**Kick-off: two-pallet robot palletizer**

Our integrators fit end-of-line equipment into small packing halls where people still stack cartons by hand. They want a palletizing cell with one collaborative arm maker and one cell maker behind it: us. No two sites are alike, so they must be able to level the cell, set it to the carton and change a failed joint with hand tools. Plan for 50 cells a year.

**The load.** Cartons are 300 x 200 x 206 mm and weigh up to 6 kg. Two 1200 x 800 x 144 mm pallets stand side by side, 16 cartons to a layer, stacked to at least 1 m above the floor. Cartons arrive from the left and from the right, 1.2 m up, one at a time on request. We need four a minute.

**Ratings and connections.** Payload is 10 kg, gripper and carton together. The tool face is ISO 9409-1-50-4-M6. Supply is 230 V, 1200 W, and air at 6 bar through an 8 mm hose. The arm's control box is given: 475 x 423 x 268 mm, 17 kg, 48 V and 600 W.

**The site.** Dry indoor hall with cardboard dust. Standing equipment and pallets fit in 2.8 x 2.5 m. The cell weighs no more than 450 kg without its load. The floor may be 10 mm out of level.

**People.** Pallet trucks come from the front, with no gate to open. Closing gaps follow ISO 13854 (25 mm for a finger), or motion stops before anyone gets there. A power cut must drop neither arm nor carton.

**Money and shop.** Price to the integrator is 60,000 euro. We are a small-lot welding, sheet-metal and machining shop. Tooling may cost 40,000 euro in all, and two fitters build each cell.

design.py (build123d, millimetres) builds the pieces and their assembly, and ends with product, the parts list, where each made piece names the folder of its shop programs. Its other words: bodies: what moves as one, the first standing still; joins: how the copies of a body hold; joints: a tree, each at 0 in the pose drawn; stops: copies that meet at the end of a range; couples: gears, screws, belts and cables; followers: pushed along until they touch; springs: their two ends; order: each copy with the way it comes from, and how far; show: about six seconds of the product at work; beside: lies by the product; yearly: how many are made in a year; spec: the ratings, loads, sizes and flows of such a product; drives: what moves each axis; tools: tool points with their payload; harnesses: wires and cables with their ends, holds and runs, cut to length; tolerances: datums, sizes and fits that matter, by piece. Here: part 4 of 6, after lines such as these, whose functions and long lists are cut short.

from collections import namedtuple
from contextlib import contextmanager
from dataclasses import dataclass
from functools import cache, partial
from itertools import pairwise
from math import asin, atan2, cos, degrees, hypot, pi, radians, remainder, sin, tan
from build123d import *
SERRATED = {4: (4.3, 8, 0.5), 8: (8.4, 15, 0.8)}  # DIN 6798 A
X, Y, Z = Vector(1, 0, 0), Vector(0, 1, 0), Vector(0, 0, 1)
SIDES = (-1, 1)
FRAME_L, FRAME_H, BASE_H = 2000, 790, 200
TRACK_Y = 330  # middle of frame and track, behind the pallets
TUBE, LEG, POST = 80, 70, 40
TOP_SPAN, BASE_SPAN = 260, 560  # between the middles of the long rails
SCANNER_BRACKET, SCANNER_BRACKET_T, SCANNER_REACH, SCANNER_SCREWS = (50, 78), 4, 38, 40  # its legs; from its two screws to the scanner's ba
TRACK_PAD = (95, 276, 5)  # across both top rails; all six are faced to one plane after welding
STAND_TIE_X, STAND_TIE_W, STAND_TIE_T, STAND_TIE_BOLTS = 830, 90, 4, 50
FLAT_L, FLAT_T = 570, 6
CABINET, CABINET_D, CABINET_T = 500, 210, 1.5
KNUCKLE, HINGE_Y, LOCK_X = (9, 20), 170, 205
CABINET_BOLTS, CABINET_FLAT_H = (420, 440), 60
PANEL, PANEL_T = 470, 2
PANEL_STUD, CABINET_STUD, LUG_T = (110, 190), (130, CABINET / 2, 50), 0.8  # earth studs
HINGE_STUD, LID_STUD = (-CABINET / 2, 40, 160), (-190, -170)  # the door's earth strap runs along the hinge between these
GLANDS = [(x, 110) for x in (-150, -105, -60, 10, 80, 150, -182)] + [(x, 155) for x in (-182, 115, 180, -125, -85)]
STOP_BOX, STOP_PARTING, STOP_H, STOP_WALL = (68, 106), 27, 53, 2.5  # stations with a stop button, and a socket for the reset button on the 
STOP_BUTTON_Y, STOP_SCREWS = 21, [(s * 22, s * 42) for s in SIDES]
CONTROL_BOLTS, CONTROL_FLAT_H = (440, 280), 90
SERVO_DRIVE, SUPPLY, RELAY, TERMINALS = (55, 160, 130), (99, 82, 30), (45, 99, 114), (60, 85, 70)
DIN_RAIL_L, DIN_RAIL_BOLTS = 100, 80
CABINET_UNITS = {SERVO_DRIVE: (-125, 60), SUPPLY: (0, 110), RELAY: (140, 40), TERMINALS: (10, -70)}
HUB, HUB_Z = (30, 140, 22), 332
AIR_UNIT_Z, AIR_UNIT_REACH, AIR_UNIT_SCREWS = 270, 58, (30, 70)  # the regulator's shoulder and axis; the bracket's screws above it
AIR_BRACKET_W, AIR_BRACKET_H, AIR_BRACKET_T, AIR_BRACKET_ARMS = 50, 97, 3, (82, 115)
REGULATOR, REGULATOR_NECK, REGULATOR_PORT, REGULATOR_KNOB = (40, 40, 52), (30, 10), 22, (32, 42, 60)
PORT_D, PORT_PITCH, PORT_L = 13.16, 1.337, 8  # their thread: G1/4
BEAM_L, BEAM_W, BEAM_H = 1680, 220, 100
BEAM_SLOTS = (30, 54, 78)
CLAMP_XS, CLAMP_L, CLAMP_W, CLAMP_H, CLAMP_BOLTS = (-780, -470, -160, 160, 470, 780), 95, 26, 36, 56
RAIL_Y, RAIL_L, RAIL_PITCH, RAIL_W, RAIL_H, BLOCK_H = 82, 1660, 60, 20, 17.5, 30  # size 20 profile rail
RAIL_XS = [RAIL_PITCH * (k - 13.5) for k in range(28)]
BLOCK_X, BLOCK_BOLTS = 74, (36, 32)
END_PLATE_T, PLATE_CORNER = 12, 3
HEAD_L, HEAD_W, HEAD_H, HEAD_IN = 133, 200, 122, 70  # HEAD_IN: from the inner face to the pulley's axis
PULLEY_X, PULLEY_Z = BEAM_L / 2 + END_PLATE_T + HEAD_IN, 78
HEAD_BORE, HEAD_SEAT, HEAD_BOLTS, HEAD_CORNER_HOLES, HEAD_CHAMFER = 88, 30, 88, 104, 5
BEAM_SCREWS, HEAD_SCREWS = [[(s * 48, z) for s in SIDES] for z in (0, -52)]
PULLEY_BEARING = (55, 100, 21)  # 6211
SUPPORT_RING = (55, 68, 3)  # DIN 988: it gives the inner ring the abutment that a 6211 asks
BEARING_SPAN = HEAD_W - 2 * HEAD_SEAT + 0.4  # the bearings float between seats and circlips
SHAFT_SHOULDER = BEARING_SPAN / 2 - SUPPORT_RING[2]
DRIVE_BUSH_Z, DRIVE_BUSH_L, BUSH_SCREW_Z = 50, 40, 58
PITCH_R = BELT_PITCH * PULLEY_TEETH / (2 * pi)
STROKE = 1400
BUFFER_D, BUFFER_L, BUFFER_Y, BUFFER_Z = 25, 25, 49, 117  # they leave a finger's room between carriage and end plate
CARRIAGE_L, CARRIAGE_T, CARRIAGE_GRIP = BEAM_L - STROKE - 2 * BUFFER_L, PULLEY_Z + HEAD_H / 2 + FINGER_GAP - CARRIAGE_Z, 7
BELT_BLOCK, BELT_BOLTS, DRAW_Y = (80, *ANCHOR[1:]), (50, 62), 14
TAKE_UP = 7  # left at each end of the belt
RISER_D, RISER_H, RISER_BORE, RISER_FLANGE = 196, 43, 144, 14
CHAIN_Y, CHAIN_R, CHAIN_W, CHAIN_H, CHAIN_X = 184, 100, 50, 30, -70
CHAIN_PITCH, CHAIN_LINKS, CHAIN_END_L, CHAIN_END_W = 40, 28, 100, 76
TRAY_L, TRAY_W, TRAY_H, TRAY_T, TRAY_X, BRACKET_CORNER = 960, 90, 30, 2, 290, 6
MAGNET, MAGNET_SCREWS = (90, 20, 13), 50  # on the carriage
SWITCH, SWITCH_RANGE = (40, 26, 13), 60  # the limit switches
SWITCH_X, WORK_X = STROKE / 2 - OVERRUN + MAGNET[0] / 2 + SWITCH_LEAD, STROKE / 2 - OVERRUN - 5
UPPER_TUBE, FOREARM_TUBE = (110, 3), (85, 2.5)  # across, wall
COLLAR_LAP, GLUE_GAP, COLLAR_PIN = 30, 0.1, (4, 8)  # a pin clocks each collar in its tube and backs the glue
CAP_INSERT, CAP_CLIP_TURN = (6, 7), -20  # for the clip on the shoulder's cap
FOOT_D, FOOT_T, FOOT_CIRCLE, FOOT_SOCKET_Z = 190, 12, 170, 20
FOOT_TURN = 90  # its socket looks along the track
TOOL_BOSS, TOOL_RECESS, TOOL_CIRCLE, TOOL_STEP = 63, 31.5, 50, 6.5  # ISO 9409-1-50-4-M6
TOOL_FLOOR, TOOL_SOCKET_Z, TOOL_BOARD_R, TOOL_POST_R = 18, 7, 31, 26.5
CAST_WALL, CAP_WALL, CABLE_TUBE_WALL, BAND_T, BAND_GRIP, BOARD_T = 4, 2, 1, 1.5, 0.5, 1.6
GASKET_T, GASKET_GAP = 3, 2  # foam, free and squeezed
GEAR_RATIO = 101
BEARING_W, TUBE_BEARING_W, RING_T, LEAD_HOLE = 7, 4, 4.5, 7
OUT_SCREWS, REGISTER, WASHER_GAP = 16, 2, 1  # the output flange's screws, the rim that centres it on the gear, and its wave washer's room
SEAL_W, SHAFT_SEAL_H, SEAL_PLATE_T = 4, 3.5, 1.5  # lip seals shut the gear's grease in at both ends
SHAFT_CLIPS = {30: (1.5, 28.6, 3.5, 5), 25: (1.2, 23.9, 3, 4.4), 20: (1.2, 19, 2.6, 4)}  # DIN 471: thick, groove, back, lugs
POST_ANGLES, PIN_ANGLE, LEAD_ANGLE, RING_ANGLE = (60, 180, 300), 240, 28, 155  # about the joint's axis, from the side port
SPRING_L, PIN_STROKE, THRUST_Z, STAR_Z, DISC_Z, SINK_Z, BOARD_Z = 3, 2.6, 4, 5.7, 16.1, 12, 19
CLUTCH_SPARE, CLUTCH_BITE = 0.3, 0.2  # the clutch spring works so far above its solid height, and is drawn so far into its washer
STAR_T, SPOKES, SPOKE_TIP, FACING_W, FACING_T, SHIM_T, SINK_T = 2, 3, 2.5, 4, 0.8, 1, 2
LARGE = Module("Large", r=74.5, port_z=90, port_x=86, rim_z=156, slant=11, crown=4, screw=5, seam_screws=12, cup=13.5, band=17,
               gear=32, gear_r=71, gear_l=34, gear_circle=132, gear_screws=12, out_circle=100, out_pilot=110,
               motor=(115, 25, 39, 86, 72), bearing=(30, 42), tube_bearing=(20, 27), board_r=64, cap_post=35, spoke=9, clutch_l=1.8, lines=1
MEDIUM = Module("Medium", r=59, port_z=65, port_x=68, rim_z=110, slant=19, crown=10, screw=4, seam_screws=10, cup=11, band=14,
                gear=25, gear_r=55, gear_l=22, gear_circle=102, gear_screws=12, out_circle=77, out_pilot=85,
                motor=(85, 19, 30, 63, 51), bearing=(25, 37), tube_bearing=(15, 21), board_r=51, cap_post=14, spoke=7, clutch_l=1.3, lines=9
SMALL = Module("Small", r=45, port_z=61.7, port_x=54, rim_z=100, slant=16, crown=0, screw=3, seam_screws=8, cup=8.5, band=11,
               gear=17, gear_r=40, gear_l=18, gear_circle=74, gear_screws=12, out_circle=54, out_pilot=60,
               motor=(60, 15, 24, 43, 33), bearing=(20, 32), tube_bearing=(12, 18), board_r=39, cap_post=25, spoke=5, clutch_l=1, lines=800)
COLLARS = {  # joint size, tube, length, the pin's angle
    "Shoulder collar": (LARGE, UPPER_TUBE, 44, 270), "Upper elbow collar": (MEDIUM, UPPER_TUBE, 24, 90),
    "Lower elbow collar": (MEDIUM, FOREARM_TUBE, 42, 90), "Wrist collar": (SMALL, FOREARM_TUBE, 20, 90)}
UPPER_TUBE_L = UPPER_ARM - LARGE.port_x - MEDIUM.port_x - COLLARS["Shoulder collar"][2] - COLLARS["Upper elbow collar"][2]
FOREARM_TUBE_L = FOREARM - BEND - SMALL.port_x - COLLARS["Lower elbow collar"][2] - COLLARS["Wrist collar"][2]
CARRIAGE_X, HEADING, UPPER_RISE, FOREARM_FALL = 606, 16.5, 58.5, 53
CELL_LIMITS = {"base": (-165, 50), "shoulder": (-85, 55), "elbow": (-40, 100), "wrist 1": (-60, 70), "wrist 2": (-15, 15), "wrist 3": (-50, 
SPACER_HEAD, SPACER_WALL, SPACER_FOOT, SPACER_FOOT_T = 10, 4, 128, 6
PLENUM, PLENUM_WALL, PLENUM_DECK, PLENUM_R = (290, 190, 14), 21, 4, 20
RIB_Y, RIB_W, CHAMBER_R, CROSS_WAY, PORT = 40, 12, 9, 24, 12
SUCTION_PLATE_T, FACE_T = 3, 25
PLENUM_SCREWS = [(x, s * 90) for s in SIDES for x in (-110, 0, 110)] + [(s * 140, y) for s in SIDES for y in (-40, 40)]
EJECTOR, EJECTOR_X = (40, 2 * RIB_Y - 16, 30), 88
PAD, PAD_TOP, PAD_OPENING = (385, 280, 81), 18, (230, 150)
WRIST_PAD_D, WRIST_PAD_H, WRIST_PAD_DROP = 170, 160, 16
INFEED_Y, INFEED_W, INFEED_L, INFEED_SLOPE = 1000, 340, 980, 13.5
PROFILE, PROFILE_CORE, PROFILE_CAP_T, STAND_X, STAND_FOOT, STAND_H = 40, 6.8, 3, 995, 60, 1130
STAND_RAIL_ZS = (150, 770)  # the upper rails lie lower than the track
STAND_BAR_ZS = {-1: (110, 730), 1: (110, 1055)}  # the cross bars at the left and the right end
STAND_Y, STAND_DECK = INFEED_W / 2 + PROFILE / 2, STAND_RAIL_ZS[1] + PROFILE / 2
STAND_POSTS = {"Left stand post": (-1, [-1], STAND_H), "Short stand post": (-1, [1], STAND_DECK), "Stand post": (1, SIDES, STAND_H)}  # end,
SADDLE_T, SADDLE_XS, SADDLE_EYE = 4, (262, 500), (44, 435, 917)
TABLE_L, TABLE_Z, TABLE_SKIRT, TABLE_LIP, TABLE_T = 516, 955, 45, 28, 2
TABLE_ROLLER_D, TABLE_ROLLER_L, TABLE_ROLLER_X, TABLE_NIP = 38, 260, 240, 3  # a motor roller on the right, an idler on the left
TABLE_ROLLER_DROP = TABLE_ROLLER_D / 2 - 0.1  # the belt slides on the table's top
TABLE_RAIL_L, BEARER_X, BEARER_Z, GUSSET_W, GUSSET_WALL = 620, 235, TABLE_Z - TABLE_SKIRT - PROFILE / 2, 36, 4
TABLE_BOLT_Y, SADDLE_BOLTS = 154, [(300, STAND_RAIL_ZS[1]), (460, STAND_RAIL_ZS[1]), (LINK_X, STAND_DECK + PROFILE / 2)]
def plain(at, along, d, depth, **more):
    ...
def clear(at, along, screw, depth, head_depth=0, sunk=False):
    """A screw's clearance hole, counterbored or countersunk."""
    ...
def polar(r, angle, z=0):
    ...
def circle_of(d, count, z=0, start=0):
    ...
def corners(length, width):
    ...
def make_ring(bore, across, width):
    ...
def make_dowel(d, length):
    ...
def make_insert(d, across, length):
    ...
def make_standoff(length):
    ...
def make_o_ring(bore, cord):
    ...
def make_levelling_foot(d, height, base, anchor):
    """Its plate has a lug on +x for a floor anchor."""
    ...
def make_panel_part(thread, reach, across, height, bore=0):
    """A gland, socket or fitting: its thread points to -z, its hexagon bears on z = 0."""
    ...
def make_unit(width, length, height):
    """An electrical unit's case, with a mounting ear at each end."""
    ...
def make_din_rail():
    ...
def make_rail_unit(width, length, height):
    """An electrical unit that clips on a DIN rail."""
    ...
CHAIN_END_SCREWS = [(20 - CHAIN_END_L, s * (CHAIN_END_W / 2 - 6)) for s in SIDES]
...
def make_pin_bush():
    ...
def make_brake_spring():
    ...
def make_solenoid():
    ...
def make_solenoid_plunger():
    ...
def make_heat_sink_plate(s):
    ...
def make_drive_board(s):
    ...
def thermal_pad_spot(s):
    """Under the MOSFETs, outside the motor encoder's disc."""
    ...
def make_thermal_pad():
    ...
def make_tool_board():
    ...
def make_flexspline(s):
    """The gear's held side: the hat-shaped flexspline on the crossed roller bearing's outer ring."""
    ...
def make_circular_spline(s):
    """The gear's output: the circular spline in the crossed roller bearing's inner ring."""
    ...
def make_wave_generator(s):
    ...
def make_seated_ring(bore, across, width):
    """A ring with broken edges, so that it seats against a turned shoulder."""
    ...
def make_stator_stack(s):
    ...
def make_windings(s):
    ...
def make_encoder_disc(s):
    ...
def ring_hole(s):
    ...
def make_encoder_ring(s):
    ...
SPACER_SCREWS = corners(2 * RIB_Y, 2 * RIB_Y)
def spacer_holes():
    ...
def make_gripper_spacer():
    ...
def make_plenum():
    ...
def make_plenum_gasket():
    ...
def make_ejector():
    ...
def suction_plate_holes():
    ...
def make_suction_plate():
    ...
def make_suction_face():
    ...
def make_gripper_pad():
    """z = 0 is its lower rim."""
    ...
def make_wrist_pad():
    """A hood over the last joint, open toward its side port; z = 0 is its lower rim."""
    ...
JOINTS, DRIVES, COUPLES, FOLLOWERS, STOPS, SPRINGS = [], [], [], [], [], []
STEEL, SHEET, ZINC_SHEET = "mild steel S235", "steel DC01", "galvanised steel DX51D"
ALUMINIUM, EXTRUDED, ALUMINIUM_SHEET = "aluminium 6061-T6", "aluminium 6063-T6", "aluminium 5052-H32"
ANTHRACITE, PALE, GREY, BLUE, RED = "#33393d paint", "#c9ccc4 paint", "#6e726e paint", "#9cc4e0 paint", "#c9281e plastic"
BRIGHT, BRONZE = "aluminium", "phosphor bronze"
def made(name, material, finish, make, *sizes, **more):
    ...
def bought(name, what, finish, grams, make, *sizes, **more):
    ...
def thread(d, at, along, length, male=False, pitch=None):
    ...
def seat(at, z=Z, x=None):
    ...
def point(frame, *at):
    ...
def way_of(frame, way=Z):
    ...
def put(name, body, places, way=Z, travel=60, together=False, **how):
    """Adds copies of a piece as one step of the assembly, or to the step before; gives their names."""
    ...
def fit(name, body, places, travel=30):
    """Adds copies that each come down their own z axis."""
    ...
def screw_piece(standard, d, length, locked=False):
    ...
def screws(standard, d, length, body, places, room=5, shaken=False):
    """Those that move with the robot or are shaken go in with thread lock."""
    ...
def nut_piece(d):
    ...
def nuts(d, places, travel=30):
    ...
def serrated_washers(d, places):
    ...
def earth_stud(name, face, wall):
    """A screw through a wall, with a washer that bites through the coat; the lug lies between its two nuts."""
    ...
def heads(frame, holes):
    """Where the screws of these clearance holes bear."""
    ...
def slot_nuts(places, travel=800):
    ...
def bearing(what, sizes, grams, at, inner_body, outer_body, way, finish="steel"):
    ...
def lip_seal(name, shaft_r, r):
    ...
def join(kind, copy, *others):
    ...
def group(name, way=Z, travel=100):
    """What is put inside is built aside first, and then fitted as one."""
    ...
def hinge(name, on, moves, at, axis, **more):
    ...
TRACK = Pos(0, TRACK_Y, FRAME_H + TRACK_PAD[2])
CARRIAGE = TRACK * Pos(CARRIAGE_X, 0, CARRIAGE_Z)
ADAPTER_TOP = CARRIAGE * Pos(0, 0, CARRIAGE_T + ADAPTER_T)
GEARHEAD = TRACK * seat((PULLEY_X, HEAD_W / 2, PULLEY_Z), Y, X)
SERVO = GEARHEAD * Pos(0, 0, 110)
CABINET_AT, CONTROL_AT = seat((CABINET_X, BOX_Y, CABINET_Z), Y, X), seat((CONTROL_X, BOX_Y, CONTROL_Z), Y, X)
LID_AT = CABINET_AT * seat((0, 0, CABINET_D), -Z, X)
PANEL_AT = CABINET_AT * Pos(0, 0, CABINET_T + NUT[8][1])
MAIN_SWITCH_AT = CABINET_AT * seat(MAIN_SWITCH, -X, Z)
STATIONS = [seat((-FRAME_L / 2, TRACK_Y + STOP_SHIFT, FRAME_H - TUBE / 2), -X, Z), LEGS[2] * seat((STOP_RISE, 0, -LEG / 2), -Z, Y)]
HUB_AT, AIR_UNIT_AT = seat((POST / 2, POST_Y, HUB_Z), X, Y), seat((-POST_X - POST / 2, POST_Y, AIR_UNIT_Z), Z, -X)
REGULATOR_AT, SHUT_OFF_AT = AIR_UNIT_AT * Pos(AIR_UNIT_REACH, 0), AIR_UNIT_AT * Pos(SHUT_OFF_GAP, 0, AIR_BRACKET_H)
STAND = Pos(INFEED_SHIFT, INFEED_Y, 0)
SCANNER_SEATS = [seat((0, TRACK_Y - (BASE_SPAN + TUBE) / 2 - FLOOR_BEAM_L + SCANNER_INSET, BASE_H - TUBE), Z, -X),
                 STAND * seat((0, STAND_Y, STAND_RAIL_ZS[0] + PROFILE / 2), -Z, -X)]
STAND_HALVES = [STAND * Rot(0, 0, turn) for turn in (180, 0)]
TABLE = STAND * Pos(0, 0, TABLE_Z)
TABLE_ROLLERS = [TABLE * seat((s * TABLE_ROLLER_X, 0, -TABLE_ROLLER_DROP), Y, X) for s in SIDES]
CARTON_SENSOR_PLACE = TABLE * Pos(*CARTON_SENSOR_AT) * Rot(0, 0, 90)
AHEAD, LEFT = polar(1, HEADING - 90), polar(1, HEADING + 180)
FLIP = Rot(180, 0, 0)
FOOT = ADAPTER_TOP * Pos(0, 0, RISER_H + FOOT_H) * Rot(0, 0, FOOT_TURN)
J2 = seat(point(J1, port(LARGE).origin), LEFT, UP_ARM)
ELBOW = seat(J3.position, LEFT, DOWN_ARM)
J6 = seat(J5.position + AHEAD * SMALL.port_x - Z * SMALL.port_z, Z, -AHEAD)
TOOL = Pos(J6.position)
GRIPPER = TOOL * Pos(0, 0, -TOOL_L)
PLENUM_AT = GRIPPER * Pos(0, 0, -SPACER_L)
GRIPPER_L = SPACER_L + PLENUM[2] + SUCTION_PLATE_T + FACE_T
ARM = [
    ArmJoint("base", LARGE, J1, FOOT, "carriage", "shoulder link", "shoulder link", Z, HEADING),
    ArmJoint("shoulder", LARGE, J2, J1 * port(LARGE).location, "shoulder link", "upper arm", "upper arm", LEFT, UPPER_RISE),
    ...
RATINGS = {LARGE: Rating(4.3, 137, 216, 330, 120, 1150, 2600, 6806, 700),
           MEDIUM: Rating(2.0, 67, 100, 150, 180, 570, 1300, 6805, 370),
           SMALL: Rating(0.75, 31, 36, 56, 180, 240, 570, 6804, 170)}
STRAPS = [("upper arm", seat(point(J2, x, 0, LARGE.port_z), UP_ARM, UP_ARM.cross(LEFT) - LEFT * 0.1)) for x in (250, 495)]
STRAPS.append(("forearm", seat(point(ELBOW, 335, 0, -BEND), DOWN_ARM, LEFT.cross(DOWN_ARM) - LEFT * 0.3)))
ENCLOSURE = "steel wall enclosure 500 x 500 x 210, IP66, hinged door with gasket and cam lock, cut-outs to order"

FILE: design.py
def lay_out_cabinets():
    bolts = corners(*CABINET_BOLTS)
    with group("cabinet", Y, 500):
        put(bought("Cabinet", ENCLOSURE, PALE, 7900, make_cabinet, material=SHEET), "frame", CABINET_AT)
        earth_stud("Cabinet", CABINET_AT * seat(CABINET_STUD, -Y, X) * Pos(0, 0, CABINET_T), CABINET_T)
        earth_stud("Hinge", CABINET_AT * seat(HINGE_STUD, X, -Y) * Pos(0, 0, CABINET_T), CABINET_T)
    flats = [CABINET_AT * seat((*at, -FLAT_T), -Z) for at in bolts]
    serrated_washers(8, flats)  # they earth the frame
    screws("ISO7380", 8, 30, "frame", [at * Pos(0, 0, SERRATED[8][2]) for at in flats])
    nuts(8, [CABINET_AT * Pos(*at, CABINET_T) for at in bolts])
    with group("mounting plate", Y, 300):
        put(made("Mounting plate", ZINC_SHEET, "zinc steel", make_mounting_plate), "frame", PANEL_AT)
        earth_stud("Mounting plate", PANEL_AT * Pos(*PANEL_STUD, PANEL_T), PANEL_T)
    nuts(8, [PANEL_AT * Pos(*at, PANEL_T) for at in bolts])
    for size, name, what, finish, grams in (
            (SERVO_DRIVE, "Track servo drive", "servo drive 230 V 750 W with 24 V control input, safe torque off, safe speed, limit switch inputs and brake output", "black plastic", 1100),
            (SUPPLY, "Power supply", "power supply 230 V to 24 V, 50 W, fused", "zinc steel", 250),
            (RELAY, "Safety relay", "configurable safety relay 24 V, six two-channel inputs, two monitored reset inputs, four safe output pairs", "yellow plastic", 300),
            (TERMINALS, "Mains breaker", "two-pole circuit breaker 230 V 10 A with earth terminals", "light grey plastic", 260)):
        x, z = CABINET_UNITS[size]
        at = PANEL_AT * Pos(x, -z, PANEL_T)
        if size in (RELAY, TERMINALS):
            rail = put(bought("DIN rail", f"DIN rail 35 x 7.5, {DIN_RAIL_L} long", "zinc steel", 33, make_din_rail, material="steel"), "frame", at, Y)
            screws("TAPPING", 4.2, 9.5, "frame", [at * Pos(s * DIN_RAIL_BOLTS / 2, 0, 1) for s in SIDES])
            join("snap", put(bought(name, what, finish, grams, make_rail_unit, *size, material="PA6 V0"), "frame", at, Y), rail)
        else:
            screw_on_unit(bought(name, what, finish, grams, make_unit, *size), at, size[1])
    what = "rotary main switch 230 V 20 A, two poles and an earth terminal, lockable handle, for a 22.5 mm hole"
    put(bought("Main switch", what, "grey plastic", 110, make_main_switch, material="PA6 V0", threads=[thread(22, (0, 0, -CABINET_T), -Z, 10, pitch=1.5)]), "frame", MAIN_SWITCH_AT, X, 30)
    fit(bought("Main switch handle", what, "red plastic", 35, make_main_switch_handle, material="PA6", threads=[thread(22, (0, 0, -CABINET_T), -Z, 10, True, 1.5)]), "frame", [MAIN_SWITCH_AT])
    glands = [CABINET_AT * seat((x, CABINET / 2, z), Y) for x, z in GLANDS]
    for name, cables, bore, places in (("Cable gland", "5 to 10", 9, glands[:-2]), ("Sensor cable gland", "2 to 6", 5, glands[-2:])):
        fit(bought(name, f"cable gland M16 x 1.5 for {cables} mm, nylon", "black plastic", 8, make_panel_part, 16, 9, 20, 22, bore, material="PA6",
                   threads=[thread(16, (0, 0, 0), -Z, 9, True, 1.5)]), "frame", places, 15)
    fit(bought("Gland locknut", "locknut M16 x 1.5, nylon", "black plastic", 2, make_ring, 16, 23, 5, material="PA6", threads=[thread(16, (0, 0, 0), Z, 5, pitch=1.5)]),
        "frame", [at * Pos(0, 0, -CABINET_T) * FLIP for at in glands], 15)
    bolts = corners(*CONTROL_BOLTS)
    put(bought("Arm control box", "robot control box 230 V with 48 V 600 W supply, computer and safety board", "#7f8580 paint", 17000, make_control_box, material="steel",
               threads=[thread(8, (*at, 0), Z, 14) for at in bolts]), "frame", CONTROL_AT, Y, 500)
    screws("ISO7380", 8, 16, "frame", [CONTROL_AT * seat((*at, -FLAT_T), -Z) for at in bolts])
    screw_on_unit(bought("Sensor hub", "sensor hub 24 V, four M8 ports", "#5cb85c plastic", 130, make_unit, *HUB), HUB_AT, HUB[1])
    what = "emergency stop station 68 x 106, 40 mm head with 2 NC, M12 socket, second M12 socket in the lid for a reset button"
    holes, buttons = [clear((*at, STOP_WALL), -Z, 4, STOP_WALL) for at in STOP_SCREWS], [plain((0, s * STOP_BUTTON_Y), Z, 22.2, STOP_WALL) for s in SIDES]
    for at in STATIONS:
        put(bought("Stop station base", what, "grey plastic", 85, make_stop_shell, STOP_PARTING, holes, material="ABS"), "frame", at, way_of(at))
        screws("ISO7380", 4, 8, "frame", heads(at, holes))
        put(bought("Stop station lid", what, "yellow plastic", 50, make_stop_shell, STOP_H - STOP_PARTING, buttons, material="ABS"), "frame", at * Pos(0, 0, STOP_H) * FLIP, way_of(at))
        put(bought("Emergency stop button", what, "red plastic", 28, make_stop_button, material="PA6"), "frame", at * Pos(0, STOP_BUTTON_Y, STOP_H), together=True)
        put(bought("Reset socket", what, "black plastic", 15, make_reset_socket, material="PA6"), "frame", at * Pos(0, -STOP_BUTTON_Y, STOP_H), together=True)


def lay_out_air_unit():
    put(made("Air bracket", ZINC_SHEET, "zinc steel", make_air_bracket), "frame", AIR_UNIT_AT, -X)
    screws("TAPPING", 4.2, 9.5, "frame", [AIR_UNIT_AT * seat((AIR_BRACKET_T, 0, z), X) for z in AIR_UNIT_SCREWS])
    what, (neck, rise) = "air filter regulator G1/4 with gauge, panel nut and push-in fittings, 6 bar", REGULATOR_NECK
    threads = [thread(neck, (0, 0, 0), Z, rise, True, 1.5), thread(PORT_D, REGULATOR_INLET.origin, -Y, PORT_L + 2, pitch=PORT_PITCH)]
    unit = put(bought("Air service unit", what, "#a9adb0 paint", 330, make_air_unit, material="zinc", threads=threads), "frame", REGULATOR_AT, -Z, 3 * rise)
    fit(bought("Regulator fitting", "push-in elbow fitting G1/4 for 8 mm hose", "black plastic", 15, make_elbow_fitting,
               threads=[thread(PORT_D, (0, 0, 0), -Z, PORT_L, True, PORT_PITCH)]), "frame", [REGULATOR_AT * REGULATOR_INLET.location])
    put(bought("Regulator nut", what, "black plastic", 4, make_ring, neck, neck + 8, 6, material="PA6", threads=[thread(neck, (0, 0, 0), Z, 6, pitch=1.5)]),
        "frame", REGULATOR_AT * Pos(0, 0, AIR_BRACKET_T), path=[Z * 2 * rise, -Y * 60])
    knob = put(bought("Regulator knob", what, "#1b2f66 plastic", 20, make_regulator_knob), "frame", REGULATOR_AT * Pos(0, 0, rise), path=[Z * 2 * rise, -Y * 60])
    join("press", knob, unit)  # it pulls off its spindle, so that the nut passes
    what = "lockable air shut-off valve G1/4, vents when shut, with push-in fittings, 10 bar"
    put(bought("Shut-off valve", what, "black plastic", 170, make_shut_off_valve), "frame", SHUT_OFF_AT)
    put(bought("Shut-off handle", what, "#f0d830 plastic", 12, make_shut_off_handle), "frame", SHUT_OFF_AT * Pos(SHUT_OFF_STEM), together=True)
    screws("ISO4762", 4, 45, "frame", heads(SHUT_OFF_AT, SHUT_OFF_HOLES))


def close_cabinet():
    with group("cabinet lid", Y, 60):
        put(bought("Cabinet lid", ENCLOSURE, PALE, 3300, make_cabinet_lid, material=SHEET), "frame", LID_AT)
        put(bought("Lid gasket", ENCLOSURE, "dark grey foam", 25, make_lid_gasket, material="foam"), "frame", LID_AT * Pos(0, 0, CABINET_T), together=True)
        put(bought("Cam lock", ENCLOSURE, "black plastic", 40, make_cam_lock), "frame", CABINET_AT * Pos(LOCK_X, 0, CABINET_D), together=True)
        earth_stud("Lid", LID_AT * Pos(*LID_STUD, CABINET_T) * Rot(0, 0, -90), CABINET_T)


def screw_on_unit(name, at, length):
    fit(name, "frame", [at], 60)
    screws("TAPPING", 4.2, 9.5, "frame", [at * Pos(0, s * (length / 2 + 8), 3) for s in SIDES])


def lay_out_head(s, body, head):
    """A head with its pulley, as one unit; gives the pulley."""
    axle, shoulder, what = seat(head.position, Y, X), Pos(0, 0, BEARING_SPAN / 2), "ball bearing 6211-2RS, 55 x 100 x 21"
    support = bought("Support ring", "support washer DIN 988 S 55 x 68 x 3, hardened", "steel", 30, make_ring, *SUPPORT_RING, material="spring steel")
    with group(f"{body} head", s * X):
        block = put(made("Track head", ALUMINIUM, BRIGHT, make_track_head), "frame", head)
        with group(body, Y, 220):
            shaft = put(made("Pulley shaft", "steel C45", "steel", make_pulley_shaft), body, axle)
            pulley = put(bought("Timing pulley", "timing pulley AT10, 25 teeth, 50 mm belt, hub, bore 58", BRIGHT, 380, make_timing_pulley, material="aluminium",
                                threads=[thread(6, h.at, h.along, h.depth) for h in PULLEY_HOLES]), body, axle, Y, 150)
            screws("ISO4026", 6, 8, body, [at * Pos(0, 0, 8.05 - h.depth) for at, h in zip(heads(axle, PULLEY_HOLES), PULLEY_HOLES)])
            if s > 0:
                join("glue", shaft, put(made("Drive bush", "steel C45", "steel", make_drive_bush), body, axle * Pos(0, 0, DRIVE_BUSH_Z), Y))  # retaining compound
                screws("ISO4026", 6, 12, body, heads(axle, PULLEY_SHAFT_HOLES))
            put(support, body, axle * Pos(0, 0, SHAFT_SHOULDER), Y)
            rear = bearing(what, PULLEY_BEARING, 600, axle * shoulder, body, "frame", Y, "blackened steel")
        put(support, body, axle * FLIP * Pos(0, 0, SHAFT_SHOULDER), -Y)
        front = bearing(what, PULLEY_BEARING, 600, axle * FLIP * shoulder, body, "frame", -Y, "blackened steel")
        clips = fit(bought("Circlip", "bore circlip DIN 472 100 x 3, groove 103.5 x 3.15", "blackened steel", 43, make_circlip, material="spring steel"),
                    "frame", [axle * turn * shoulder * Pos(0, 0, PULLEY_BEARING[2] + 0.15) for turn in (Rot(0, 0, 180), FLIP)])
    join("press", shaft, pulley, rear[0], front[0])
    join("snap", block, *clips)
    hinge(body, "frame", body, axle.position, Y)
    return pulley

def lay_out_track():
    guide = f"profile rail and carriage 20, standard, {RAIL_L} long, 17.8 kN"
    with group("track"):
        put(made("Track beam", EXTRUDED, BRIGHT, make_track_beam), "frame", TRACK)
        switches = [TRACK * seat((s * SWITCH_X, BEAM_W / 2, BEAM_SLOTS[-1]), Y, s * X) for s in SIDES]
        slot_nuts(switches)
        fit(bought("Limit switch", f"magnetic proximity limit switch 24 V, normally closed, range {SWITCH_RANGE} mm", "yellow plastic", 30, make_limit_switch), "frame", switches)
        screws("ISO7380", 6, 20, "frame", [at * Pos(0, 0, SWITCH[2]) for at in switches])
        put(bought("Profile rail", guide, "ground steel", 3670, make_profile_rail, material="bearing steel"), "frame", [TRACK * Pos(0, s * RAIL_Y, BEAM_H) for s in SIDES])
        screws("ISO4762", 5, 20, "frame", [TRACK * Pos(x, s * RAIL_Y, BEAM_H + RAIL_H - 8.5) for s in SIDES for x in RAIL_XS])
        put(bought("Ball block", guide, "ground steel", 300, make_ball_block, material="bearing steel", threads=[thread(5, (*at, BLOCK_H), -Z, 6) for at in corners(*BLOCK_BOLTS)]),
            "carriage", [CARRIAGE * Pos(*at, -BLOCK_H) for at in BLOCK_SPOTS], X, 400)
        ends = [TRACK * seat((s * PULLEY_X, 0, PULLEY_Z), Z, s * X) for s in SIDES]
        plates = [head * seat((-HEAD_IN, 0, 0), -X, -Y) for head in ends]
        for s, plate in zip(SIDES, plates):
            put(made("End plate", ALUMINIUM, BRIGHT, make_end_plate), "frame", plate, s * X)
            screws("ISO4762", 6, 20, "frame", heads(plate, BEAM_SCREW_HOLES), shaken=True)
            fit(bought("Buffer", f"rubber stop buffer {BUFFER_D} x {BUFFER_L}, stud M6", "black rubber", 22, make_buffer, threads=[thread(6, (0, 0, 0), -Z, 10, True)]),
                "frame", heads(plate, BUFFER_HOLES))
        _, pulley = [lay_out_head(s, body, head) for s, body, head in zip(SIDES, ("idler pulley", "drive pulley"), ends)]
        # The belt is pushed through the beam and led round both pulleys while the heads are still loose.
        put(bought("Timing belt", "timing belt AT10, 50 wide, polyurethane with steel cords, open, 3880 long", "black rubber", 1130, make_timing_belt, material="rubber", flexible=True),
            "frame", TRACK * Pos(0, 0, PULLEY_Z), in_place="threaded")
        for head, plate in zip(ends, plates):
            screws("ISO4762", 6, 45, "frame", [head * seat((18 - HEAD_IN, *at), X) for at in HEAD_SCREWS])
            screws("ISO4762", 6, 16, "frame", heads(plate, PLATE_SCREW_HOLES), BUFFER_L + END_PLATE_T)
        with group("carriage"):
            put(made("Carriage plate", ALUMINIUM, BRIGHT, make_carriage_plate), "carriage", CARRIAGE)
            put(made("Striker", ALUMINIUM, BRIGHT, make_striker), "carriage", [CARRIAGE * Pos(*at) for at in STRIKER_SPOTS], -Z)
            put(made("Belt anchor", ALUMINIUM, BRIGHT, make_belt_anchor), "carriage", CARRIAGE, -Z)
            screws("ISO4762", 6, 16, "carriage", heads(CARRIAGE, UNDERSIDE_HOLES))
        screws("ISO4762", 5, 12, "carriage", heads(CARRIAGE, BLOCK_HOLES))
        for s, side in zip(SIDES, ("left", "right")):
            at = CARRIAGE * seat((s * BELT_BLOCK_X, 0), Z, s * X)
            with group(f"{side} belt end", s * X, BELT_BLOCK[0] + 20):
                put(made("Belt block", ALUMINIUM, BRIGHT, make_belt_block), "carriage", at)
                put(bought("Belt clamp", "toothed clamp plate for AT10 belt, 50 wide", BRIGHT, 190, make_belt_clamp, material="aluminium",
                           threads=[thread(6, spot, -Z, 14) for spot in corners(*BELT_BOLTS)]), "carriage", at * Pos(0, 0, -BELT_BLOCK[2]), -Z)
                screws("ISO4762", 6, 16, "carriage", heads(at, BELT_CLAMP_HOLES))
            for length, places in ((100, heads(at, DRAW_HOLES[2:])), (90, [at * seat((90 - TAKE_UP - BELT_BLOCK[0] / 2, 0, -BELT_BLOCK[2] / 2), X)])):
                fit(screw_piece("ISO4762", 6, length), "carriage", places, length + 14)
    COUPLES.append({"follows": "drive pulley", "drive": "track", "ratio": degrees(1 / PITCH_R), "between": [pulley, "Belt clamp-2"], "belt": "Timing belt-1"})
    COUPLES.append({"follows": "idler pulley", "drive": "drive pulley", "between": ["Timing pulley-1", pulley], "belt": "Timing belt-1"})
    JOINTS.insert(0, {"name": "track", "type": "slide", "on": "frame", "moves": "carriage", "at": CARRIAGE.position, "axis": X,
                      "range": [s * STROKE / 2 - CARRIAGE_X for s in SIDES]})
    STOPS.extend({"joint": "track", "at": s * STROKE / 2 - CARRIAGE_X, "between": [f"Striker-{k + 1}", f"Buffer-{2 * k}"]} for k, s in enumerate(SIDES, 1))
    for s in SIDES:
        clamps = [TRACK * seat((x, s * BEAM_W / 2, 0), Z, s * X) for x in CLAMP_XS]
        put(made("Beam clamp", EXTRUDED, BRIGHT, make_beam_clamp), "frame", clamps, s * Y)
        screws("ISO4762", 6, 40, "frame", [at for clamp in clamps for at in heads(clamp, CLAMP_HOLES)])

    gear, servo = "planetary gearbox 80, 10 to 1, 40 N m", "AC servo motor 230 V 400 W, 1.27 N m, 3000 rpm, multiturn encoder, brake 1.3 N m"
    put(bought("Gearhead", gear, "black paint", 1700, make_gearhead, material="steel", threads=[thread(5, at, -Z, 12) for at in circle_of(70, 4, 110, 45)]), "frame", GEARHEAD, Y)
    output = put(bought("Gearhead output", gear, "steel", 600, make_gearhead_output), "drive pulley", GEARHEAD, together=True)
    sun = put(bought("Gearhead sun", gear, "steel", 100, make_gearhead_sun), "track rotor", GEARHEAD * Pos(0, 0, 60.1), together=True)
    case = put(bought("Track servo motor", servo, "black paint", 1350, make_servo, material="aluminium"), "frame", SERVO, Y)
    rotor = put(bought("Track servo rotor", servo, "steel", 350, make_servo_rotor), "track rotor", SERVO, together=True)
    screws("ISO4762", 6, 20, "frame", [GEARHEAD * Pos(*at, 10) for at in corners(HEAD_BOLTS, HEAD_BOLTS)], shaken=True)
    screws("ISO4762", 5, 16, "frame", [SERVO * Pos(at) for at in circle_of(70, 4, 8, 45)], shaken=True)
    hinge("track rotor", "frame", "track rotor", SERVO.position, Y)
    COUPLES.append({"follows": "track rotor", "drive": "drive pulley", "ratio": 10, "between": [sun, output], "unit": True})
    DRIVES.append({"joint": "track", "by": [case, rotor], "rated": 285, "peak": 850, "speed": 1000, "brake": True})

    put(made("Adapter plate", ALUMINIUM, BRIGHT, make_adapter_plate), "carriage", adapter := CARRIAGE * Pos(0, 0, CARRIAGE_T))
    screws("ISO4762", 8, 25, "carriage", heads(adapter, adapter_holes()[:4]))
    magnet = CARRIAGE * seat((0, BEAM_W / 2, MAGNET[1] / 2), Y, X)
    fit(bought("Switch magnet", "cased actuating magnet 90 x 20 x 13 for a magnetic switch", "black plastic", 70, make_switch_magnet, material="ferrite in PA6"), "carriage", [magnet])
    screws("ISO7380", 4, 20, "carriage", [magnet * Pos(s * MAGNET_SCREWS / 2, 0, MAGNET[2]) for s in SIDES])
    riser = put(made("Riser", ALUMINIUM, BRIGHT, make_riser), "carriage", ADAPTER_TOP)
    screws("ISO4762", 8, 30, "carriage", heads(ADAPTER_TOP, riser_holes()[:8]))
    join("press", riser, *put(bought("Dowel 8x20", "ISO2338 8x20", "steel", 0, make_dowel, 8, 20), "carriage", [ADAPTER_TOP * Pos(at) for at in circle_of(FOOT_CIRCLE, 2, RISER_H - 12, FOOT_TURN)]))
    put(made("Chain tray", ZINC_SHEET, "zinc steel", make_chain_tray), "frame", tray := TRACK * Pos(TRAY_X, CHAIN_Y, -TRACK_PAD[2]))
    screws("ISO7380", 4, 8, "frame", [tray * Pos(*at, TRAY_T) for at in TRAY_SCREWS])
    put(made("Chain bracket", ALUMINIUM, BRIGHT, make_chain_bracket), "carriage", ADAPTER_TOP)
    screws("ISO7380", 6, 25, "carriage", heads(ADAPTER_TOP, CHAIN_BRACKET_HOLES[:2]))
    what = f"energy chain {CHAIN_W} x {CHAIN_H}, radius {CHAIN_R}, {CHAIN_LINKS} links, with two end links and strain relief clamps"
    for body, at in zip(("frame", "carriage"), CHAIN_ENDS):
        put(bought("Energy chain end", what, "black plastic", 40, make_chain_end, material="PA6"), body, at)
        screws("ISO4762", 4, 35, body, [at * Pos(*spot, CHAIN_H / 2 - 4) for spot in CHAIN_END_SCREWS], shaken=True)
    nuts(4, [CHAIN_ENDS[0] * seat((*CHAIN_END_SCREWS[1], -CHAIN_H / 2 - 2 - TRAY_T), -Z)])
    put(bought("Energy chain", what, "black plastic", 620, make_energy_chain, material="PA6"), "frame", CHAIN_ENDS[0], in_place="opened")


CHAIN_ENDS = [TRACK * Pos(CHAIN_X, CHAIN_Y, CHAIN_LOW), TRACK * Pos(CARRIAGE_X + CHAIN_X, CHAIN_Y, CHAIN_LOW + 2 * CHAIN_R)]
JOINT_COPIES = {}


def lay_out_joint(j):
    s, rating, fixed = j.size, RATINGS[j.size], j.housing
    spin, slip, latch, pusher = f"{j.name} rotor", f"{j.name} brake clutch", f"{j.name} brake pin", f"{j.name} brake plunger"
    turning = j.child if fixed == j.parent else j.parent
    back, front = way_of(j.frame), -way_of(j.frame)
    motor = f"frameless torque motor {s.motor[0]} x {s.motor[1]}, bore {s.motor[4]}, {rating.motor} N m, 48 V"
    gear = f"strain wave reducer, hollow hat unit {s.gear}{', high torque,' * (s is SMALL)} with crossed roller bearing, 100 to 1, {rating.gear} N m"
    solenoid = "tubular push solenoid 48 V in pulses, 96 ohm, 1.5 W without end, 11 x 14, stroke 3"
    d, sealed = s.bearing[0], f"sealed ball bearing {rating.bearing}-2RS, {s.bearing[0]} x {s.bearing[1]} x {BEARING_W}"

    def at(z, r=0, angle=0):
        return j.frame * Pos(polar(r, angle, z))

    def standoffs(length, z):
        name = bought(f"Standoff M3x{length}", f"male-female hexagon standoff M3 x {length} + 5, brass", "brass", round(0.2 * length, 1), make_standoff, length, material="brass",
                      threads=[thread(3, (0, 0, 0), -Z, 5, True), thread(3, (0, 0, length), -Z, min(length - 1, 7))])
        put(name, fixed, [j.frame * Pos(spot) for spot in post_spots(s, z)], back)

    housing = put(made(f"{s.name} housing", "aluminium A356", GREY, make_housing, s), fixed, j.frame)
    pin_at = at(s.back_z, s.pin_r, PIN_ANGLE)
    with group(f"{j.name} drive", front, 150):
        carrier = put(made(f"{s.name} motor carrier", ALUMINIUM, BRIGHT, make_motor_carrier, s), fixed, j.frame)
        join("press", carrier, put(made("Brake pin bush", BRONZE, "bronze", make_pin_bush), fixed, pin_at, front))
        stator = put(bought(f"{s.name} stator", motor, "steel", round(0.44 * rating.motor_grams), make_stator_stack, s, material="laminated silicon steel"), fixed, at(s.stack_z), front)
        windings = put(bought(f"{s.name} windings", motor, "copper", round(0.28 * rating.motor_grams), make_windings, s, material="copper, potted"), fixed, at(s.stack_z), together=True)
        sleeve = bought("Lead grommet", "silicone sleeve grommet 6 x 7 x 2.5", "black rubber", 0.03, make_ring, LEAD_HOLE - 1, LEAD_HOLE - 0.05, 2.5, material="silicone")
        join("glue", carrier, *fit(sleeve, fixed, [j.frame * seat(polar(s.stator_r - 1, LEAD_ANGLE, s.back_z - 9), polar(1, LEAD_ANGLE))]))
        with group(f"{j.name} rotor", front, 120):
            shaft = put(made(f"{s.name} rotor shaft", "alloy steel 42CrMo4", "ground steel", make_rotor_shaft, s), spin, j.frame)
            rotor = put(bought(f"{s.name} rotor", motor, "nickel", round(0.28 * rating.motor_grams), make_seated_ring, s.motor[4], s.motor[3] - 1.2, s.motor[1],
                               material="steel ring with neodymium magnets"), spin, at(s.stack_z), front, 90)
            _, nested = bearing(f"thin section ball bearing {s.tube_bearing[0]} x {s.tube_bearing[1]} x {TUBE_BEARING_W}, shielded", (*s.tube_bearing, TUBE_BEARING_W),
                                s.tube_bearing[0] / 3, at(s.shaft_z - TUBE_BEARING_W), turning, spin, back)
            rear_ring, locating_ring = bearing(sealed, (*s.bearing, BEARING_W), d - 3, at(s.back_z - 3), spin, fixed, back)
        with group(f"{j.name} seal plate", front, 60):
            wall = put(made(f"{s.name} seal plate", ALUMINIUM, BRIGHT, make_seal_plate, s), fixed, at(s.seat_z))
            join("press", wall, put(lip_seal(f"{s.name} shaft seal", s.land_r, s.land_r + SHAFT_SEAL_H), fixed, at(s.seat_z + SEAL_W) * FLIP, back))
        key = bought("Parallel key", "parallel key DIN6885 A 3 x 3 x 8, steel C45", "bright steel", 0.5, make_key, material="steel C45")
        fit(key, spin, [j.frame * key_seat(s).location], 10)
        put(bought(f"{s.name} flexspline", gear, "grey steel", round(0.45 * rating.gear_grams), make_flexspline, s, material="alloy steel"), fixed, j.frame, front, 70)
        spline = put(bought(f"{s.name} circular spline", gear, "bright steel", round(0.45 * rating.gear_grams), make_circular_spline, s, material="bearing steel",
                            threads=[thread(s.screw, spot, Z, 2 * s.screw + 2) for spot in output_spots(s, s.out_z)]), turning, j.out, together=True)
        wave = put(bought(f"{s.name} wave generator", gear, "bright steel", round(0.1 * rating.gear_grams), make_wave_generator, s, material="alloy steel"),
                   spin, at(s.wave_z), together=True)
        front_ring, _ = bearing(sealed, (*s.bearing, BEARING_W), d - 3, at(s.out_z + WASHER_GAP), spin, turning, front)
    screws("ISO4762", s.screw, 5 * round((s.room_z - s.ring_z) / 5), fixed, [j.frame * seat(spot, -Z) for spot in gear_spots(s, s.ring_z)])
    seal = put(lip_seal(f"{s.name} output seal", s.journal_r, s.seal_r), fixed, at(s.seal_z - SEAL_W), front)
    with group(f"{j.name} output", front, 160):
        flange = put(made(f"{s.name} output flange", ALUMINIUM, BRIGHT, make_output_flange, s), turning, j.out)
        put(bought(f"{s.name} wave washer", f"bearing preload wave washer {s.bearing[1] - 5} x {s.bearing[1] - 1} x 0.4, free height 2", "steel", 1, make_ring,
                   s.bearing[1] - 5, s.bearing[1] - 1, WASHER_GAP, material="spring steel", flexible=True), turning, at(s.out_z), back)
    screws("ISO4762", s.screw, {5: 16, 4: 12, 3: 10}[s.screw], turning, [j.out * seat(spot, -Z) for spot in output_spots(s, s.web_z)])
    tube = put(made(f"{s.name} cable tube", ALUMINIUM, BRIGHT, make_cable_tube, s), turning, j.out, front, 160)

    spring = put(made("Brake spring", "spring steel", "steel", make_brake_spring), fixed, pin_at, back)
    pin = put(made("Brake pin", "alloy steel 42CrMo4", "steel", make_brake_pin), latch, pin_at, back)
    # A wave spring squeezes the star wheel between two bronze faces; it slips there when the pin catches a turning rotor.
    (thick, groove, *_), across = SHAFT_CLIPS[d], d + 2 * FACING_W
    clutch = put(made(f"{s.name} clutch hub", BRONZE, "bronze", make_clutch_hub, s), spin, at(s.back_z), back)
    star = put(made(f"{s.name} brake star wheel", "spring steel", "steel", make_star_wheel, s), slip, at(s.back_z + STAR_Z), back)
    washer = put(bought(f"{s.name} clutch washer", f"bronze thrust washer {d} x {across} x {FACING_T}", "bronze", d / 10, make_ring, d + 0.2, across, FACING_T, material=BRONZE),
                 spin, at(s.clutch_z - FACING_T), back)
    put(bought(f"{s.name} clutch spring", f"nested wave spring washer {d} x {across}, {rating.clutch} N at {s.clutch_l} high, free height {s.clutch_l + 1.3:.1f}", "steel",
               round(0.08 * d * s.clutch_l, 1), make_clutch_spring, s, material="spring steel", flexible=True), spin, at(s.clutch_z - CLUTCH_BITE), back)
    put(bought(f"{s.name} clutch shim", f"shim ring {d} x {1.4 * d:g} x {SHIM_T}, steel, DIN 988", "steel", round(d * d / 170, 1), make_ring, d + 0.1, 1.4 * d, SHIM_T, material="steel"),
        spin, at(s.clutch_z + s.clutch_l), back)
    circlip = put(bought(f"Shaft circlip {d}", f"shaft circlip DIN 471 {d} x {thick}, groove {groove} x {thick + 0.1:g}", "blackened steel", round(d * d / 300, 1),
                         make_shaft_circlip, d, material="spring steel"), spin, at(s.clip_z - thick), back)
    disc = put(bought(f"{s.name} motor encoder disc", f"reflective optical encoder disc on a hub, bore {d}, {s.lines} lines and index", "chrome", 5, make_encoder_disc, s,
                      material="aluminium"), spin, at(s.clip_z), back)
    standoffs(SINK_Z, s.back_z)
    sink = put(made(f"{s.name} heat sink plate", ALUMINIUM_SHEET, BRIGHT, make_heat_sink_plate, s), fixed, at(s.back_z + SINK_Z), back)
    deck = s.back_z + SINK_Z + SINK_T
    coil = put(bought("Brake solenoid", solenoid, "zinc steel", 8, make_solenoid, material="steel", threads=[thread(6, (0, 0, 0), -Z, 3, True, 0.5)]), fixed, at(deck, s.pin_r, PIN_ANGLE), back)
    plunger = put(bought("Brake solenoid plunger", solenoid, "steel", 1.6, make_solenoid_plunger, material="steel"), pusher, at(deck, s.pin_r, PIN_ANGLE), together=True)
    standoffs(BOARD_Z - SINK_Z - SINK_T, deck)
    pad = put(bought("Thermal pad", "self-adhesive thermal gap pad 22 x 10 x 5, silicone", "light blue rubber", 3, make_thermal_pad, material="silicone"), fixed, j.frame * Pos(*thermal_pad_spot(s), deck), back)
    board = put(made(f"{'Wrist 3' if j is ARM[-1] else s.name} drive board", "FR4", "green", make_drive_board, s), fixed, at(s.board_z), back)
    standoffs(s.cap_post, s.board_z + BOARD_T)
    grub = ring_hole(s)
    put(bought(f"{s.name} output encoder ring", f"magnetic absolute encoder ring on a hub, bore {s.tube_bearing[0]}", "blackened steel", 12, make_encoder_ring, s,
               threads=[thread(3, grub.at, grub.along, grub.depth)]), turning, at(s.tube_z - RING_T), back)
    screws("ISO4026", 3, 8, turning, [at(s.tube_z - RING_T) * seat(grub.at + grub.along * (grub.depth - 8), -grub.along)], 2)
    join("glue", carrier, stator, wall)
    # The rear bearing takes the wave generator's thrust both ways: its outer ring is bonded against the carrier's lip with retaining compound.
    join("glue", carrier, locating_ring)
    join("glue", shaft, rotor, clutch, disc, nested)
    join("glue", pad, sink)
    join("press", shaft, rear_ring, front_ring, wave)
    join("snap", shaft, circlip)
    join("glue", tube, flange)
    join("press", seal, housing)
    hinge(j.name, j.parent, j.child, j.frame.position, j.axis, range=[-360 - j.angle, 360 - j.angle], cell_limits=CELL_LIMITS[j.name])
    hinge(spin, fixed, spin, j.frame.position, j.axis)
    hinge(slip, spin, slip, j.frame.position, j.axis, holds_by=[washer, star])
    slide = {"type": "slide", "on": fixed, "at": pin_at.position, "axis": back, "range": [0, PIN_STROKE]}
    JOINTS.extend([{"name": pusher, "moves": pusher, **slide, "holds_by": [coil, plunger]}, {"name": latch, "moves": latch, **slide}])
    STOPS.extend({"joint": pusher, "at": end, "between": [plunger, coil]} for end in (0, PIN_STROKE))
    FOLLOWERS.append({"joint": latch, "between": [pin, plunger], "toward": 1})
    SPRINGS.append({"copy": spring, "from": [fixed, pin_at.position], "to": [latch, point(pin_at, 0, 0, SPRING_L)]})
    COUPLES.append({"follows": spin, "drive": j.name, "ratio": GEAR_RATIO * (1 if fixed == j.parent else -1), "between": [wave, spline], "unit": True})
    DRIVES.append({"joint": j.name, "by": [stator, rotor], "rated": rating.rated, "peak": rating.peak, "speed": rating.speed, "brake": True})
    JOINT_COPIES[j.name] = {"board": board, "windings": windings, "coil": coil, "tube": tube, "housing": housing, "flange": flange}


def close_seam(s, body, at):
    screws("ISO10642", s.screw, 2 * s.screw + 2, body, heads(at, cup_holes(s)))
    put(made(f"{s.name} seam band", "rubber EPDM", "black rubber", make_seam_band, s), body, at, in_place="opened")  # a closed ring, stretched on


def lay_out_tube(name, body, tube, length, near, far):
    """near and far: each a collar and its seam."""
    with group(name.lower(), way_of(near[1]), 40):
        first = put(made(near[0], ALUMINIUM, BRIGHT, make_collar, *COLLARS[near[0]]), body, near[1])
        pipe = put(made(name, ALUMINIUM, BRIGHT, make_arm_tube, tube, length, COLLARS[near[0]][3]), body, near[1] * Pos(0, 0, COLLARS[near[0]][2]), way_of(near[1]))
        last = put(made(far[0], ALUMINIUM, BRIGHT, make_collar, *COLLARS[far[0]]), body, far[1], way_of(near[1]))
        pin = bought("Collar pin", "grooved pin ISO 8740 4 x 8, stainless", "stainless steel", 0.8, make_dowel, *COLLAR_PIN, material="stainless steel")
        for collar, (kind, seam) in ((first, near), (last, far)):  # driven in before the glue sets; their ridges are drawn as squeezed
            rise, angle = COLLARS[kind][2:]
            join("press", collar, *fit(pin, body, [seam * seat(polar(tube[0] / 2 - COLLAR_PIN[1], angle, rise + COLLAR_LAP / 2), polar(1, angle))]))
    join("glue", pipe, first, last)
    close_seam(COLLARS[near[0]][0], body, near[1])


def lay_out_arm():
    base, shoulder, elbow, wrist_1, wrist_2, wrist_3 = ARM
    put(made("Arm foot", ALUMINIUM, BRIGHT, make_foot), "carriage", FOOT)
    screws("ISO4762", 8, 30, "carriage", heads(FOOT, foot_holes()[:4]))
    fit(bought("Base socket", "circular socket M17, 4 pins, 48 V 14 A, thread M16 x 1.5, with leads", "nickel", 30, make_panel_part, 16, 12, 19, 18, material="brass",
               threads=[thread(16, (0, 0, 0), -Z, 12, True, 1.5)]), "carriage", [FOOT * FOOT_SOCKET.location])
    for j in (base, shoulder):
        with group(f"{j.name} joint", way_of(j.frame), 40):
            lay_out_joint(j)
        close_seam(j.size, j.parent, j.out)
    for j, name, tube, length, near, far in ((elbow, "Upper arm tube", UPPER_TUBE, UPPER_TUBE_L, ("Shoulder collar", J2 * port(LARGE).location), "Upper elbow collar"),
                                             (wrist_1, "Forearm tube", FOREARM_TUBE, FOREARM_TUBE_L, ("Lower elbow collar", ELBOW * BEND_SEAMS[1].location), "Wrist collar")):
        seam = j.frame * port(j.size).location
        lay_out_tube(name, j.parent, tube, length, near, (far, seam))
        with group(f"{j.name} joint", -way_of(seam), 40):
            lay_out_joint(j)
            if j is elbow:
                put(made("Elbow bend", "aluminium A356", GREY, make_elbow_bend), "forearm", ELBOW, -LEFT, 40)
                close_seam(MEDIUM, "forearm", ELBOW)
        close_seam(j.size, j.parent, seam)
    for before, j in ((wrist_1, wrist_2), (wrist_2, wrist_3)):
        with group(f"{j.name} joint", -way_of(before.out), 40):
            lay_out_joint(j)
        close_seam(SMALL, j.parent, before.out)
    with group("tool flange", -Z, 40):
        flange = put(made("Tool flange", ALUMINIUM, BRIGHT, make_tool_flange), "tool", TOOL)
        put("Standoff M3x5", "tool", [TOOL * Pos(at) for at in TOOL_POSTS])
        put(made("Tool board", "FR4", "green", make_tool_board), "tool", TOOL * Pos(0, 0, 5 - TOOL_FLOOR))
        screws("ISO7380", 3, 5, "tool", [TOOL * Pos(at + Z * (5 + BOARD_T)) for at in TOOL_POSTS])
        fit(bought("Tool socket", "circular panel socket M8, 8 pins, 30 V, with leads", "nickel", 5, make_panel_part, 8, 7, 10, 8, material="brass",
                   threads=[thread(8, (0, 0, 0), -Z, 7, True, 1)]), "tool", [TOOL * TOOL_SOCKET.location])
    close_seam(SMALL, "tool", TOOL)
    join("press", flange, put(bought("Dowel 6x12", "ISO2338 6x12", "steel", 0, make_dowel, 6, 12), "tool", GRIPPER * Pos(*TOOL_PIN, -6), -Z))
    for j in ARM:
        s = j.size
        gasket = put(made(f"{s.name} cap gasket", "foam", "dark grey foam", make_cap_gasket, s), j.housing, j.frame * rim(s).location, way_of(j.frame))
        join("glue", gasket, JOINT_COPIES[j.name]["housing"])  # self-adhesive
        if j is shoulder:
            with group("shoulder cap", way_of(j.frame), 50):
                cap = put(made("Shoulder cap", "PA12", BLUE, make_shoulder_cap), j.housing, j.frame)
                join("press", cap, *fit(bought("Threaded insert M5", "INSERT M5x7", "brass", 0, make_insert, 5, *CAP_INSERT), j.housing, [j.frame * CAP_BOSS.location]))
        else:
            fit(made(f"{s.name} cap", "PA12", BLUE, make_cap, s), j.housing, [j.frame], 50)
        screws("ISO7380", 3, 8, j.housing, [j.frame * Pos(at) for at in post_spots(s, s.post_z + 2)])

def lay_out_gripper():
    put(made("Gripper spacer", ALUMINIUM, BRIGHT, make_gripper_spacer), "tool", GRIPPER, -Z)
    screws("ISO4762", 6, 16, "tool", [GRIPPER * seat(at, -Z) for at in circle_of(TOOL_CIRCLE, 4, -SPACER_HEAD, 45)])
    with group("gripper", -Z, 100):
        plate_at, ejector = PLENUM_AT * Pos(0, 0, -PLENUM[2] - SUCTION_PLATE_T), PLENUM_AT * Pos(EJECTOR_X, 0)
        plenum = put(made("Plenum", ALUMINIUM, BRIGHT, make_plenum), "tool", PLENUM_AT)
        put(made("Plenum gasket", "foam", "dark grey foam", make_plenum_gasket), "tool", PLENUM_AT * Pos(0, 0, GASKET_GAP - GASKET_T - PLENUM[2]), -Z)
        plate = put(made("Suction plate", ALUMINIUM_SHEET, BRIGHT, make_suction_plate), "tool", plate_at, -Z)
        screws("ISO10642", 3, 10, "tool", heads(plate_at, suction_plate_holes()[-len(PLENUM_SCREWS):]))
        join("glue", plate, put(made("Suction face", "foam", "black foam", make_suction_face), "tool", GRIPPER * Pos(0, 0, -GRIPPER_L), -Z))  # self-adhesive
        put(bought("O-ring 14x2", "ORING 14x2", "black rubber", 0, make_o_ring, 14, 2), "tool", ejector * Pos(0, 0, -0.8))
        what = "compact vacuum ejector 24 V with normally open suction valve, non-return valve, blow-off valve, filter and vacuum switch"  # it holds on without power
        put(bought("Vacuum ejector", what, "black plastic", 220, make_ejector), "tool", ejector)
        screws("ISO7380", 4, 10, "tool", [ejector * Pos(0, s * RIB_Y, 3) for s in SIDES])
        pad = put(made("Gripper pad", "foam", RED, make_gripper_pad), "tool", GRIPPER * Pos(0, 0, -PAD_TOP - PAD[2]), Z, 100)
    for (x, y), at in zip(SPACER_SCREWS, heads(GRIPPER, spacer_holes())):
        put(screw_piece("ISO4762", 5, 12, True), "tool", at, path=[Z * 52, Vector(5 * x, y)])
    hood = put(made("Wrist pad", "foam", RED, make_wrist_pad), "wrist 2 link", J6 * Pos(0, 0, -WRIST_PAD_DROP), Z, 150)
    join("glue", pad, plenum)  # both pads pull off: they sit on self-adhesive hook-and-loop tape
    join("glue", hood, "Small cap-3")
    for (body, at), name, across, finish in zip(STRAPS, ("Upper arm strap",) * 2 + ("Forearm strap",), (UPPER_TUBE[0],) * 2 + FOREARM_TUBE[:1], ("black plastic",) * 2 + ("#1f2f8a plastic",)):
        strap = put(bought(name, f"hose strap with saddle clip for a {across} mm tube", finish, 30, make_strap, across, material="TPU"), body, at, in_place="wound")
        join("clamp", strap, f"{body.capitalize()} tube-1")


def profile(name, places, way=Z, finish=BRIGHT):
    return put(made(name, EXTRUDED, finish, make_profile, name), "frame", places, way)


def cap_profile(copy, places):
    cap = bought("Profile cap", "end cap for profile 40 x 40, slot 8", "black plastic", 5, make_profile_cap, material="PA6")
    join("press", copy, *fit(cap, "frame", places, 15))


POST_SEATS = {side: [half * seat((POST_BOLT[0], b * INFEED_W / 2, POST_BOLT[1]), -b * Y, Z) for b in sides]
              for side, half, sides in zip(("left", "right"), STAND_HALVES, ([1], SIDES))}


def lay_out_stand():
    edge, ties = INFEED_W / 2, [Pos(s * STAND_TIE_X, TRACK_Y + (TOP_SPAN + TUBE) / 2, FRAME_H - TUBE / 2) for s in SIDES]
    tie_bolts = [at * seat((a * b * STAND_TIE_BOLTS / 2, STAND_TIE_Y, STAND_TIE_Z - STAND_TIE_T), Z, a * X) for a, at in zip(SIDES, ties) for b in SIDES]
    with group("infeed stand", Y, 300):
        tops = {}
        profile("Stand cross bar", [STAND * seat((a * STAND_X, 0, z), Z, Y) for a in SIDES for z in STAND_BAR_ZS[a]])
        for b, side in zip(SIDES, ("front", "rear")):
            with group(f"stand {side}", b * Y):
                profile("Stand rail", [STAND * Pos(0, b * STAND_Y, z) for z in STAND_RAIL_ZS])
                profile("Table rail", STAND * Pos(0, b * STAND_Y, STAND_DECK + PROFILE), finish="black paint")
                bolts = [STAND * seat((a * x, b * edge, z), -b * Y, a * X) for a in SIDES for x, z in SADDLE_BOLTS]
                slot_nuts(bolts + (tie_bolts if b < 0 else [SCANNER_SEATS[1] * seat((a * SCANNER_SCREWS / 2, 0), -Z, a * X) for a in SIDES]), 1000)
                for name, (a, sides, top) in STAND_POSTS.items():
                    if b in sides:
                        post = profile(name, STAND * seat((a * STAND_X, b * STAND_Y, (STAND_FOOT + top) / 2), X, Z), a * X)
                        screws("ISO7380", 8, 60, "frame", [STAND * seat((a * (STAND_X + PROFILE / 2), b * STAND_Y, z), a * X) for z in STAND_RAIL_ZS])
                        tops[post] = STAND * Pos(a * STAND_X, b * STAND_Y, top)
                put(made("Saddle", STEEL, "zinc steel", make_saddle), "frame", [STAND * seat((0, b * (edge - SADDLE_T / 2), 0), -a * Y, a * X) for a in SIDES], -b * Y)
                screws("ISO7380", 6, 12, "frame", [at * Pos(0, 0, SADDLE_T) for at in bolts])
            screws("ISO7380", 8, 60, "frame", [STAND * seat((a * STAND_X, b * (edge + PROFILE), z), b * Y) for a in SIDES for z in STAND_BAR_ZS[a]])
        slot_nuts(POST_SEATS["left"] + POST_SEATS["right"], 60)
        for post, at in tops.items():
            cap_profile(post, [at])
        nuts(8, [STAND * seat((*at, STAND_FOOT), -Z) for at in corners(2 * STAND_X, 2 * STAND_Y)])
        put(bought("Stand foot", "steel machine foot M8, 80 high, plate 40 with a lug for an M8 floor anchor", "zinc steel", 60, make_levelling_foot, 8, 80, 40, 9, material="steel",
                   threads=[thread(8, (0, 0, 80), -Z, 60, True)]), "frame", [STAND * seat(at, Z, X * at[0]) for at in corners(2 * STAND_X, 2 * STAND_Y)], -Z)
    put(made("Stand tie", STEEL, ANTHRACITE, make_stand_tie), "frame", ties, path=[Z * 5, Y * 30])
    screws("ISO7380", 8, 12, "frame", [at * seat((s * STAND_TIE_BOLTS / 2, STAND_TIE_T, 0), Y) for at in ties for s in SIDES])
    screws("ISO7380", 6, 12, "frame", [at * Pos(0, 0, STAND_TIE_T) for at in tie_bolts])


def lay_out_table():
    """Its belt runs either way, and draws the carton from one lane against the stop under the other."""
    what = "die-cast angle bracket 40 for profile, slot 8, with cover cap"
    for a in SIDES:
        gussets = [STAND * seat((a * (BEARER_X - PROFILE / 2), b * STAND_Y, BEARER_Z - PROFILE / 2), Z, -a * X) for b in SIDES]
        slot_nuts([at * seat((PROFILE / 2, 0), Z, -X) for at in gussets], 130)
        bearer = profile("Table bearer", STAND * seat((a * BEARER_X, 0, BEARER_Z), Z, Y), finish="black paint")
        slot_nuts([at * seat((0, 0, PROFILE / 2), X, -a * b * Y) for b, at in zip(SIDES, gussets)], 40)
        cap_profile(bearer, [STAND * seat((a * BEARER_X, b * BEARER_L / 2, BEARER_Z), b * Y, X) for b in SIDES])
        angles = put(bought("Gusset", what, BRIGHT, 45, make_gusset, material="aluminium"), "frame", gussets)
        screws("ISO7380", 6, 12, "frame", [head for at in gussets for head in heads(at, GUSSET_HOLES)])
        covers = put(bought("Gusset cover", what, "black plastic", 4, make_gusset_cover, material="PA6"), "frame", gussets, (Z - a * X).normalized(), 25)
        for angle, cover in zip(angles, covers):
            join("press", angle, cover)
    motor = "motor roller 38 x 260, crowned, with driver, 24 V 20 W, 0.8 N m, 150 rpm, reversible"
    with group("table"):
        put(made("Pick table", "stainless steel 304", "stainless steel", make_pick_table), "frame", TABLE)
        for at, name, what, grams in zip(TABLE_ROLLERS, ("Idler roller", "Motor roller"), ("steel idler roller 38 x 260, crowned, on ball bearings", motor), (330, 660)):
            ends = [thread(6, h.at, h.along, h.thread) for h in table_axle_holes(what is motor)]
            put(bought(f"{name} axle", what, "zinc steel", 290, make_table_axle, what is motor, material="steel", threads=ends), "frame", at, X if what is motor else -X, 45)
            put(bought(name, what, "zinc steel", grams, make_table_roller, material="steel"), f"table {name.lower()}", at, together=True)
            hinge(f"table {name.lower()}", "frame", f"table {name.lower()}", at.position, Y)
        screws("ISO7380", 6, 12, "frame", [TABLE * seat((a * TABLE_ROLLER_X, b * (INFEED_W / 2 + TABLE_T), -TABLE_ROLLER_DROP), b * Y) for a, b in TABLE_AXLE_SCREWS])
        # The belt is drawn on over a skirt; it stays stretched by 2 %, and needs no take-up.
        put(bought("Table belt", "endless elastic conveyor belt 240 x 1.5, polyurethane, 1060 long", "#9a9f9a rubber", 450, make_table_belt, material="rubber", flexible=True),
            "frame", TABLE * Pos(0, 0, -TABLE_ROLLER_DROP), in_place="opened")
    bolts = corners(2 * BEARER_X, 2 * TABLE_BOLT_Y)
    for at in bolts:
        put(nut_piece(6), "frame", TABLE * Pos(*at, TABLE_T - TABLE_SKIRT), (X * at[0]).normalized(), 40)
    screws("ISO7380", 6, 50, "frame", [STAND * seat((*at, BEARER_Z - PROFILE / 2), -Z) for at in bolts])
    screw_on_unit(bought("Carton sensor", "diffuse photoelectric sensor 24 V", "#2b3550 plastic", 25, make_unit, *CARTON_SENSOR), CARTON_SENSOR_PLACE, CARTON_SENSOR[1])
    COUPLES.append({"follows": "table idler roller", "drive": "table motor roller", "between": ["Idler roller-1", "Motor roller-1"], "belt": "Table belt-1"})
    DRIVES.append({"joint": "table motor roller", "by": ["Motor roller axle-1", "Motor roller-1"], "rated": 0.8, "peak": 1.6, "speed": 900})
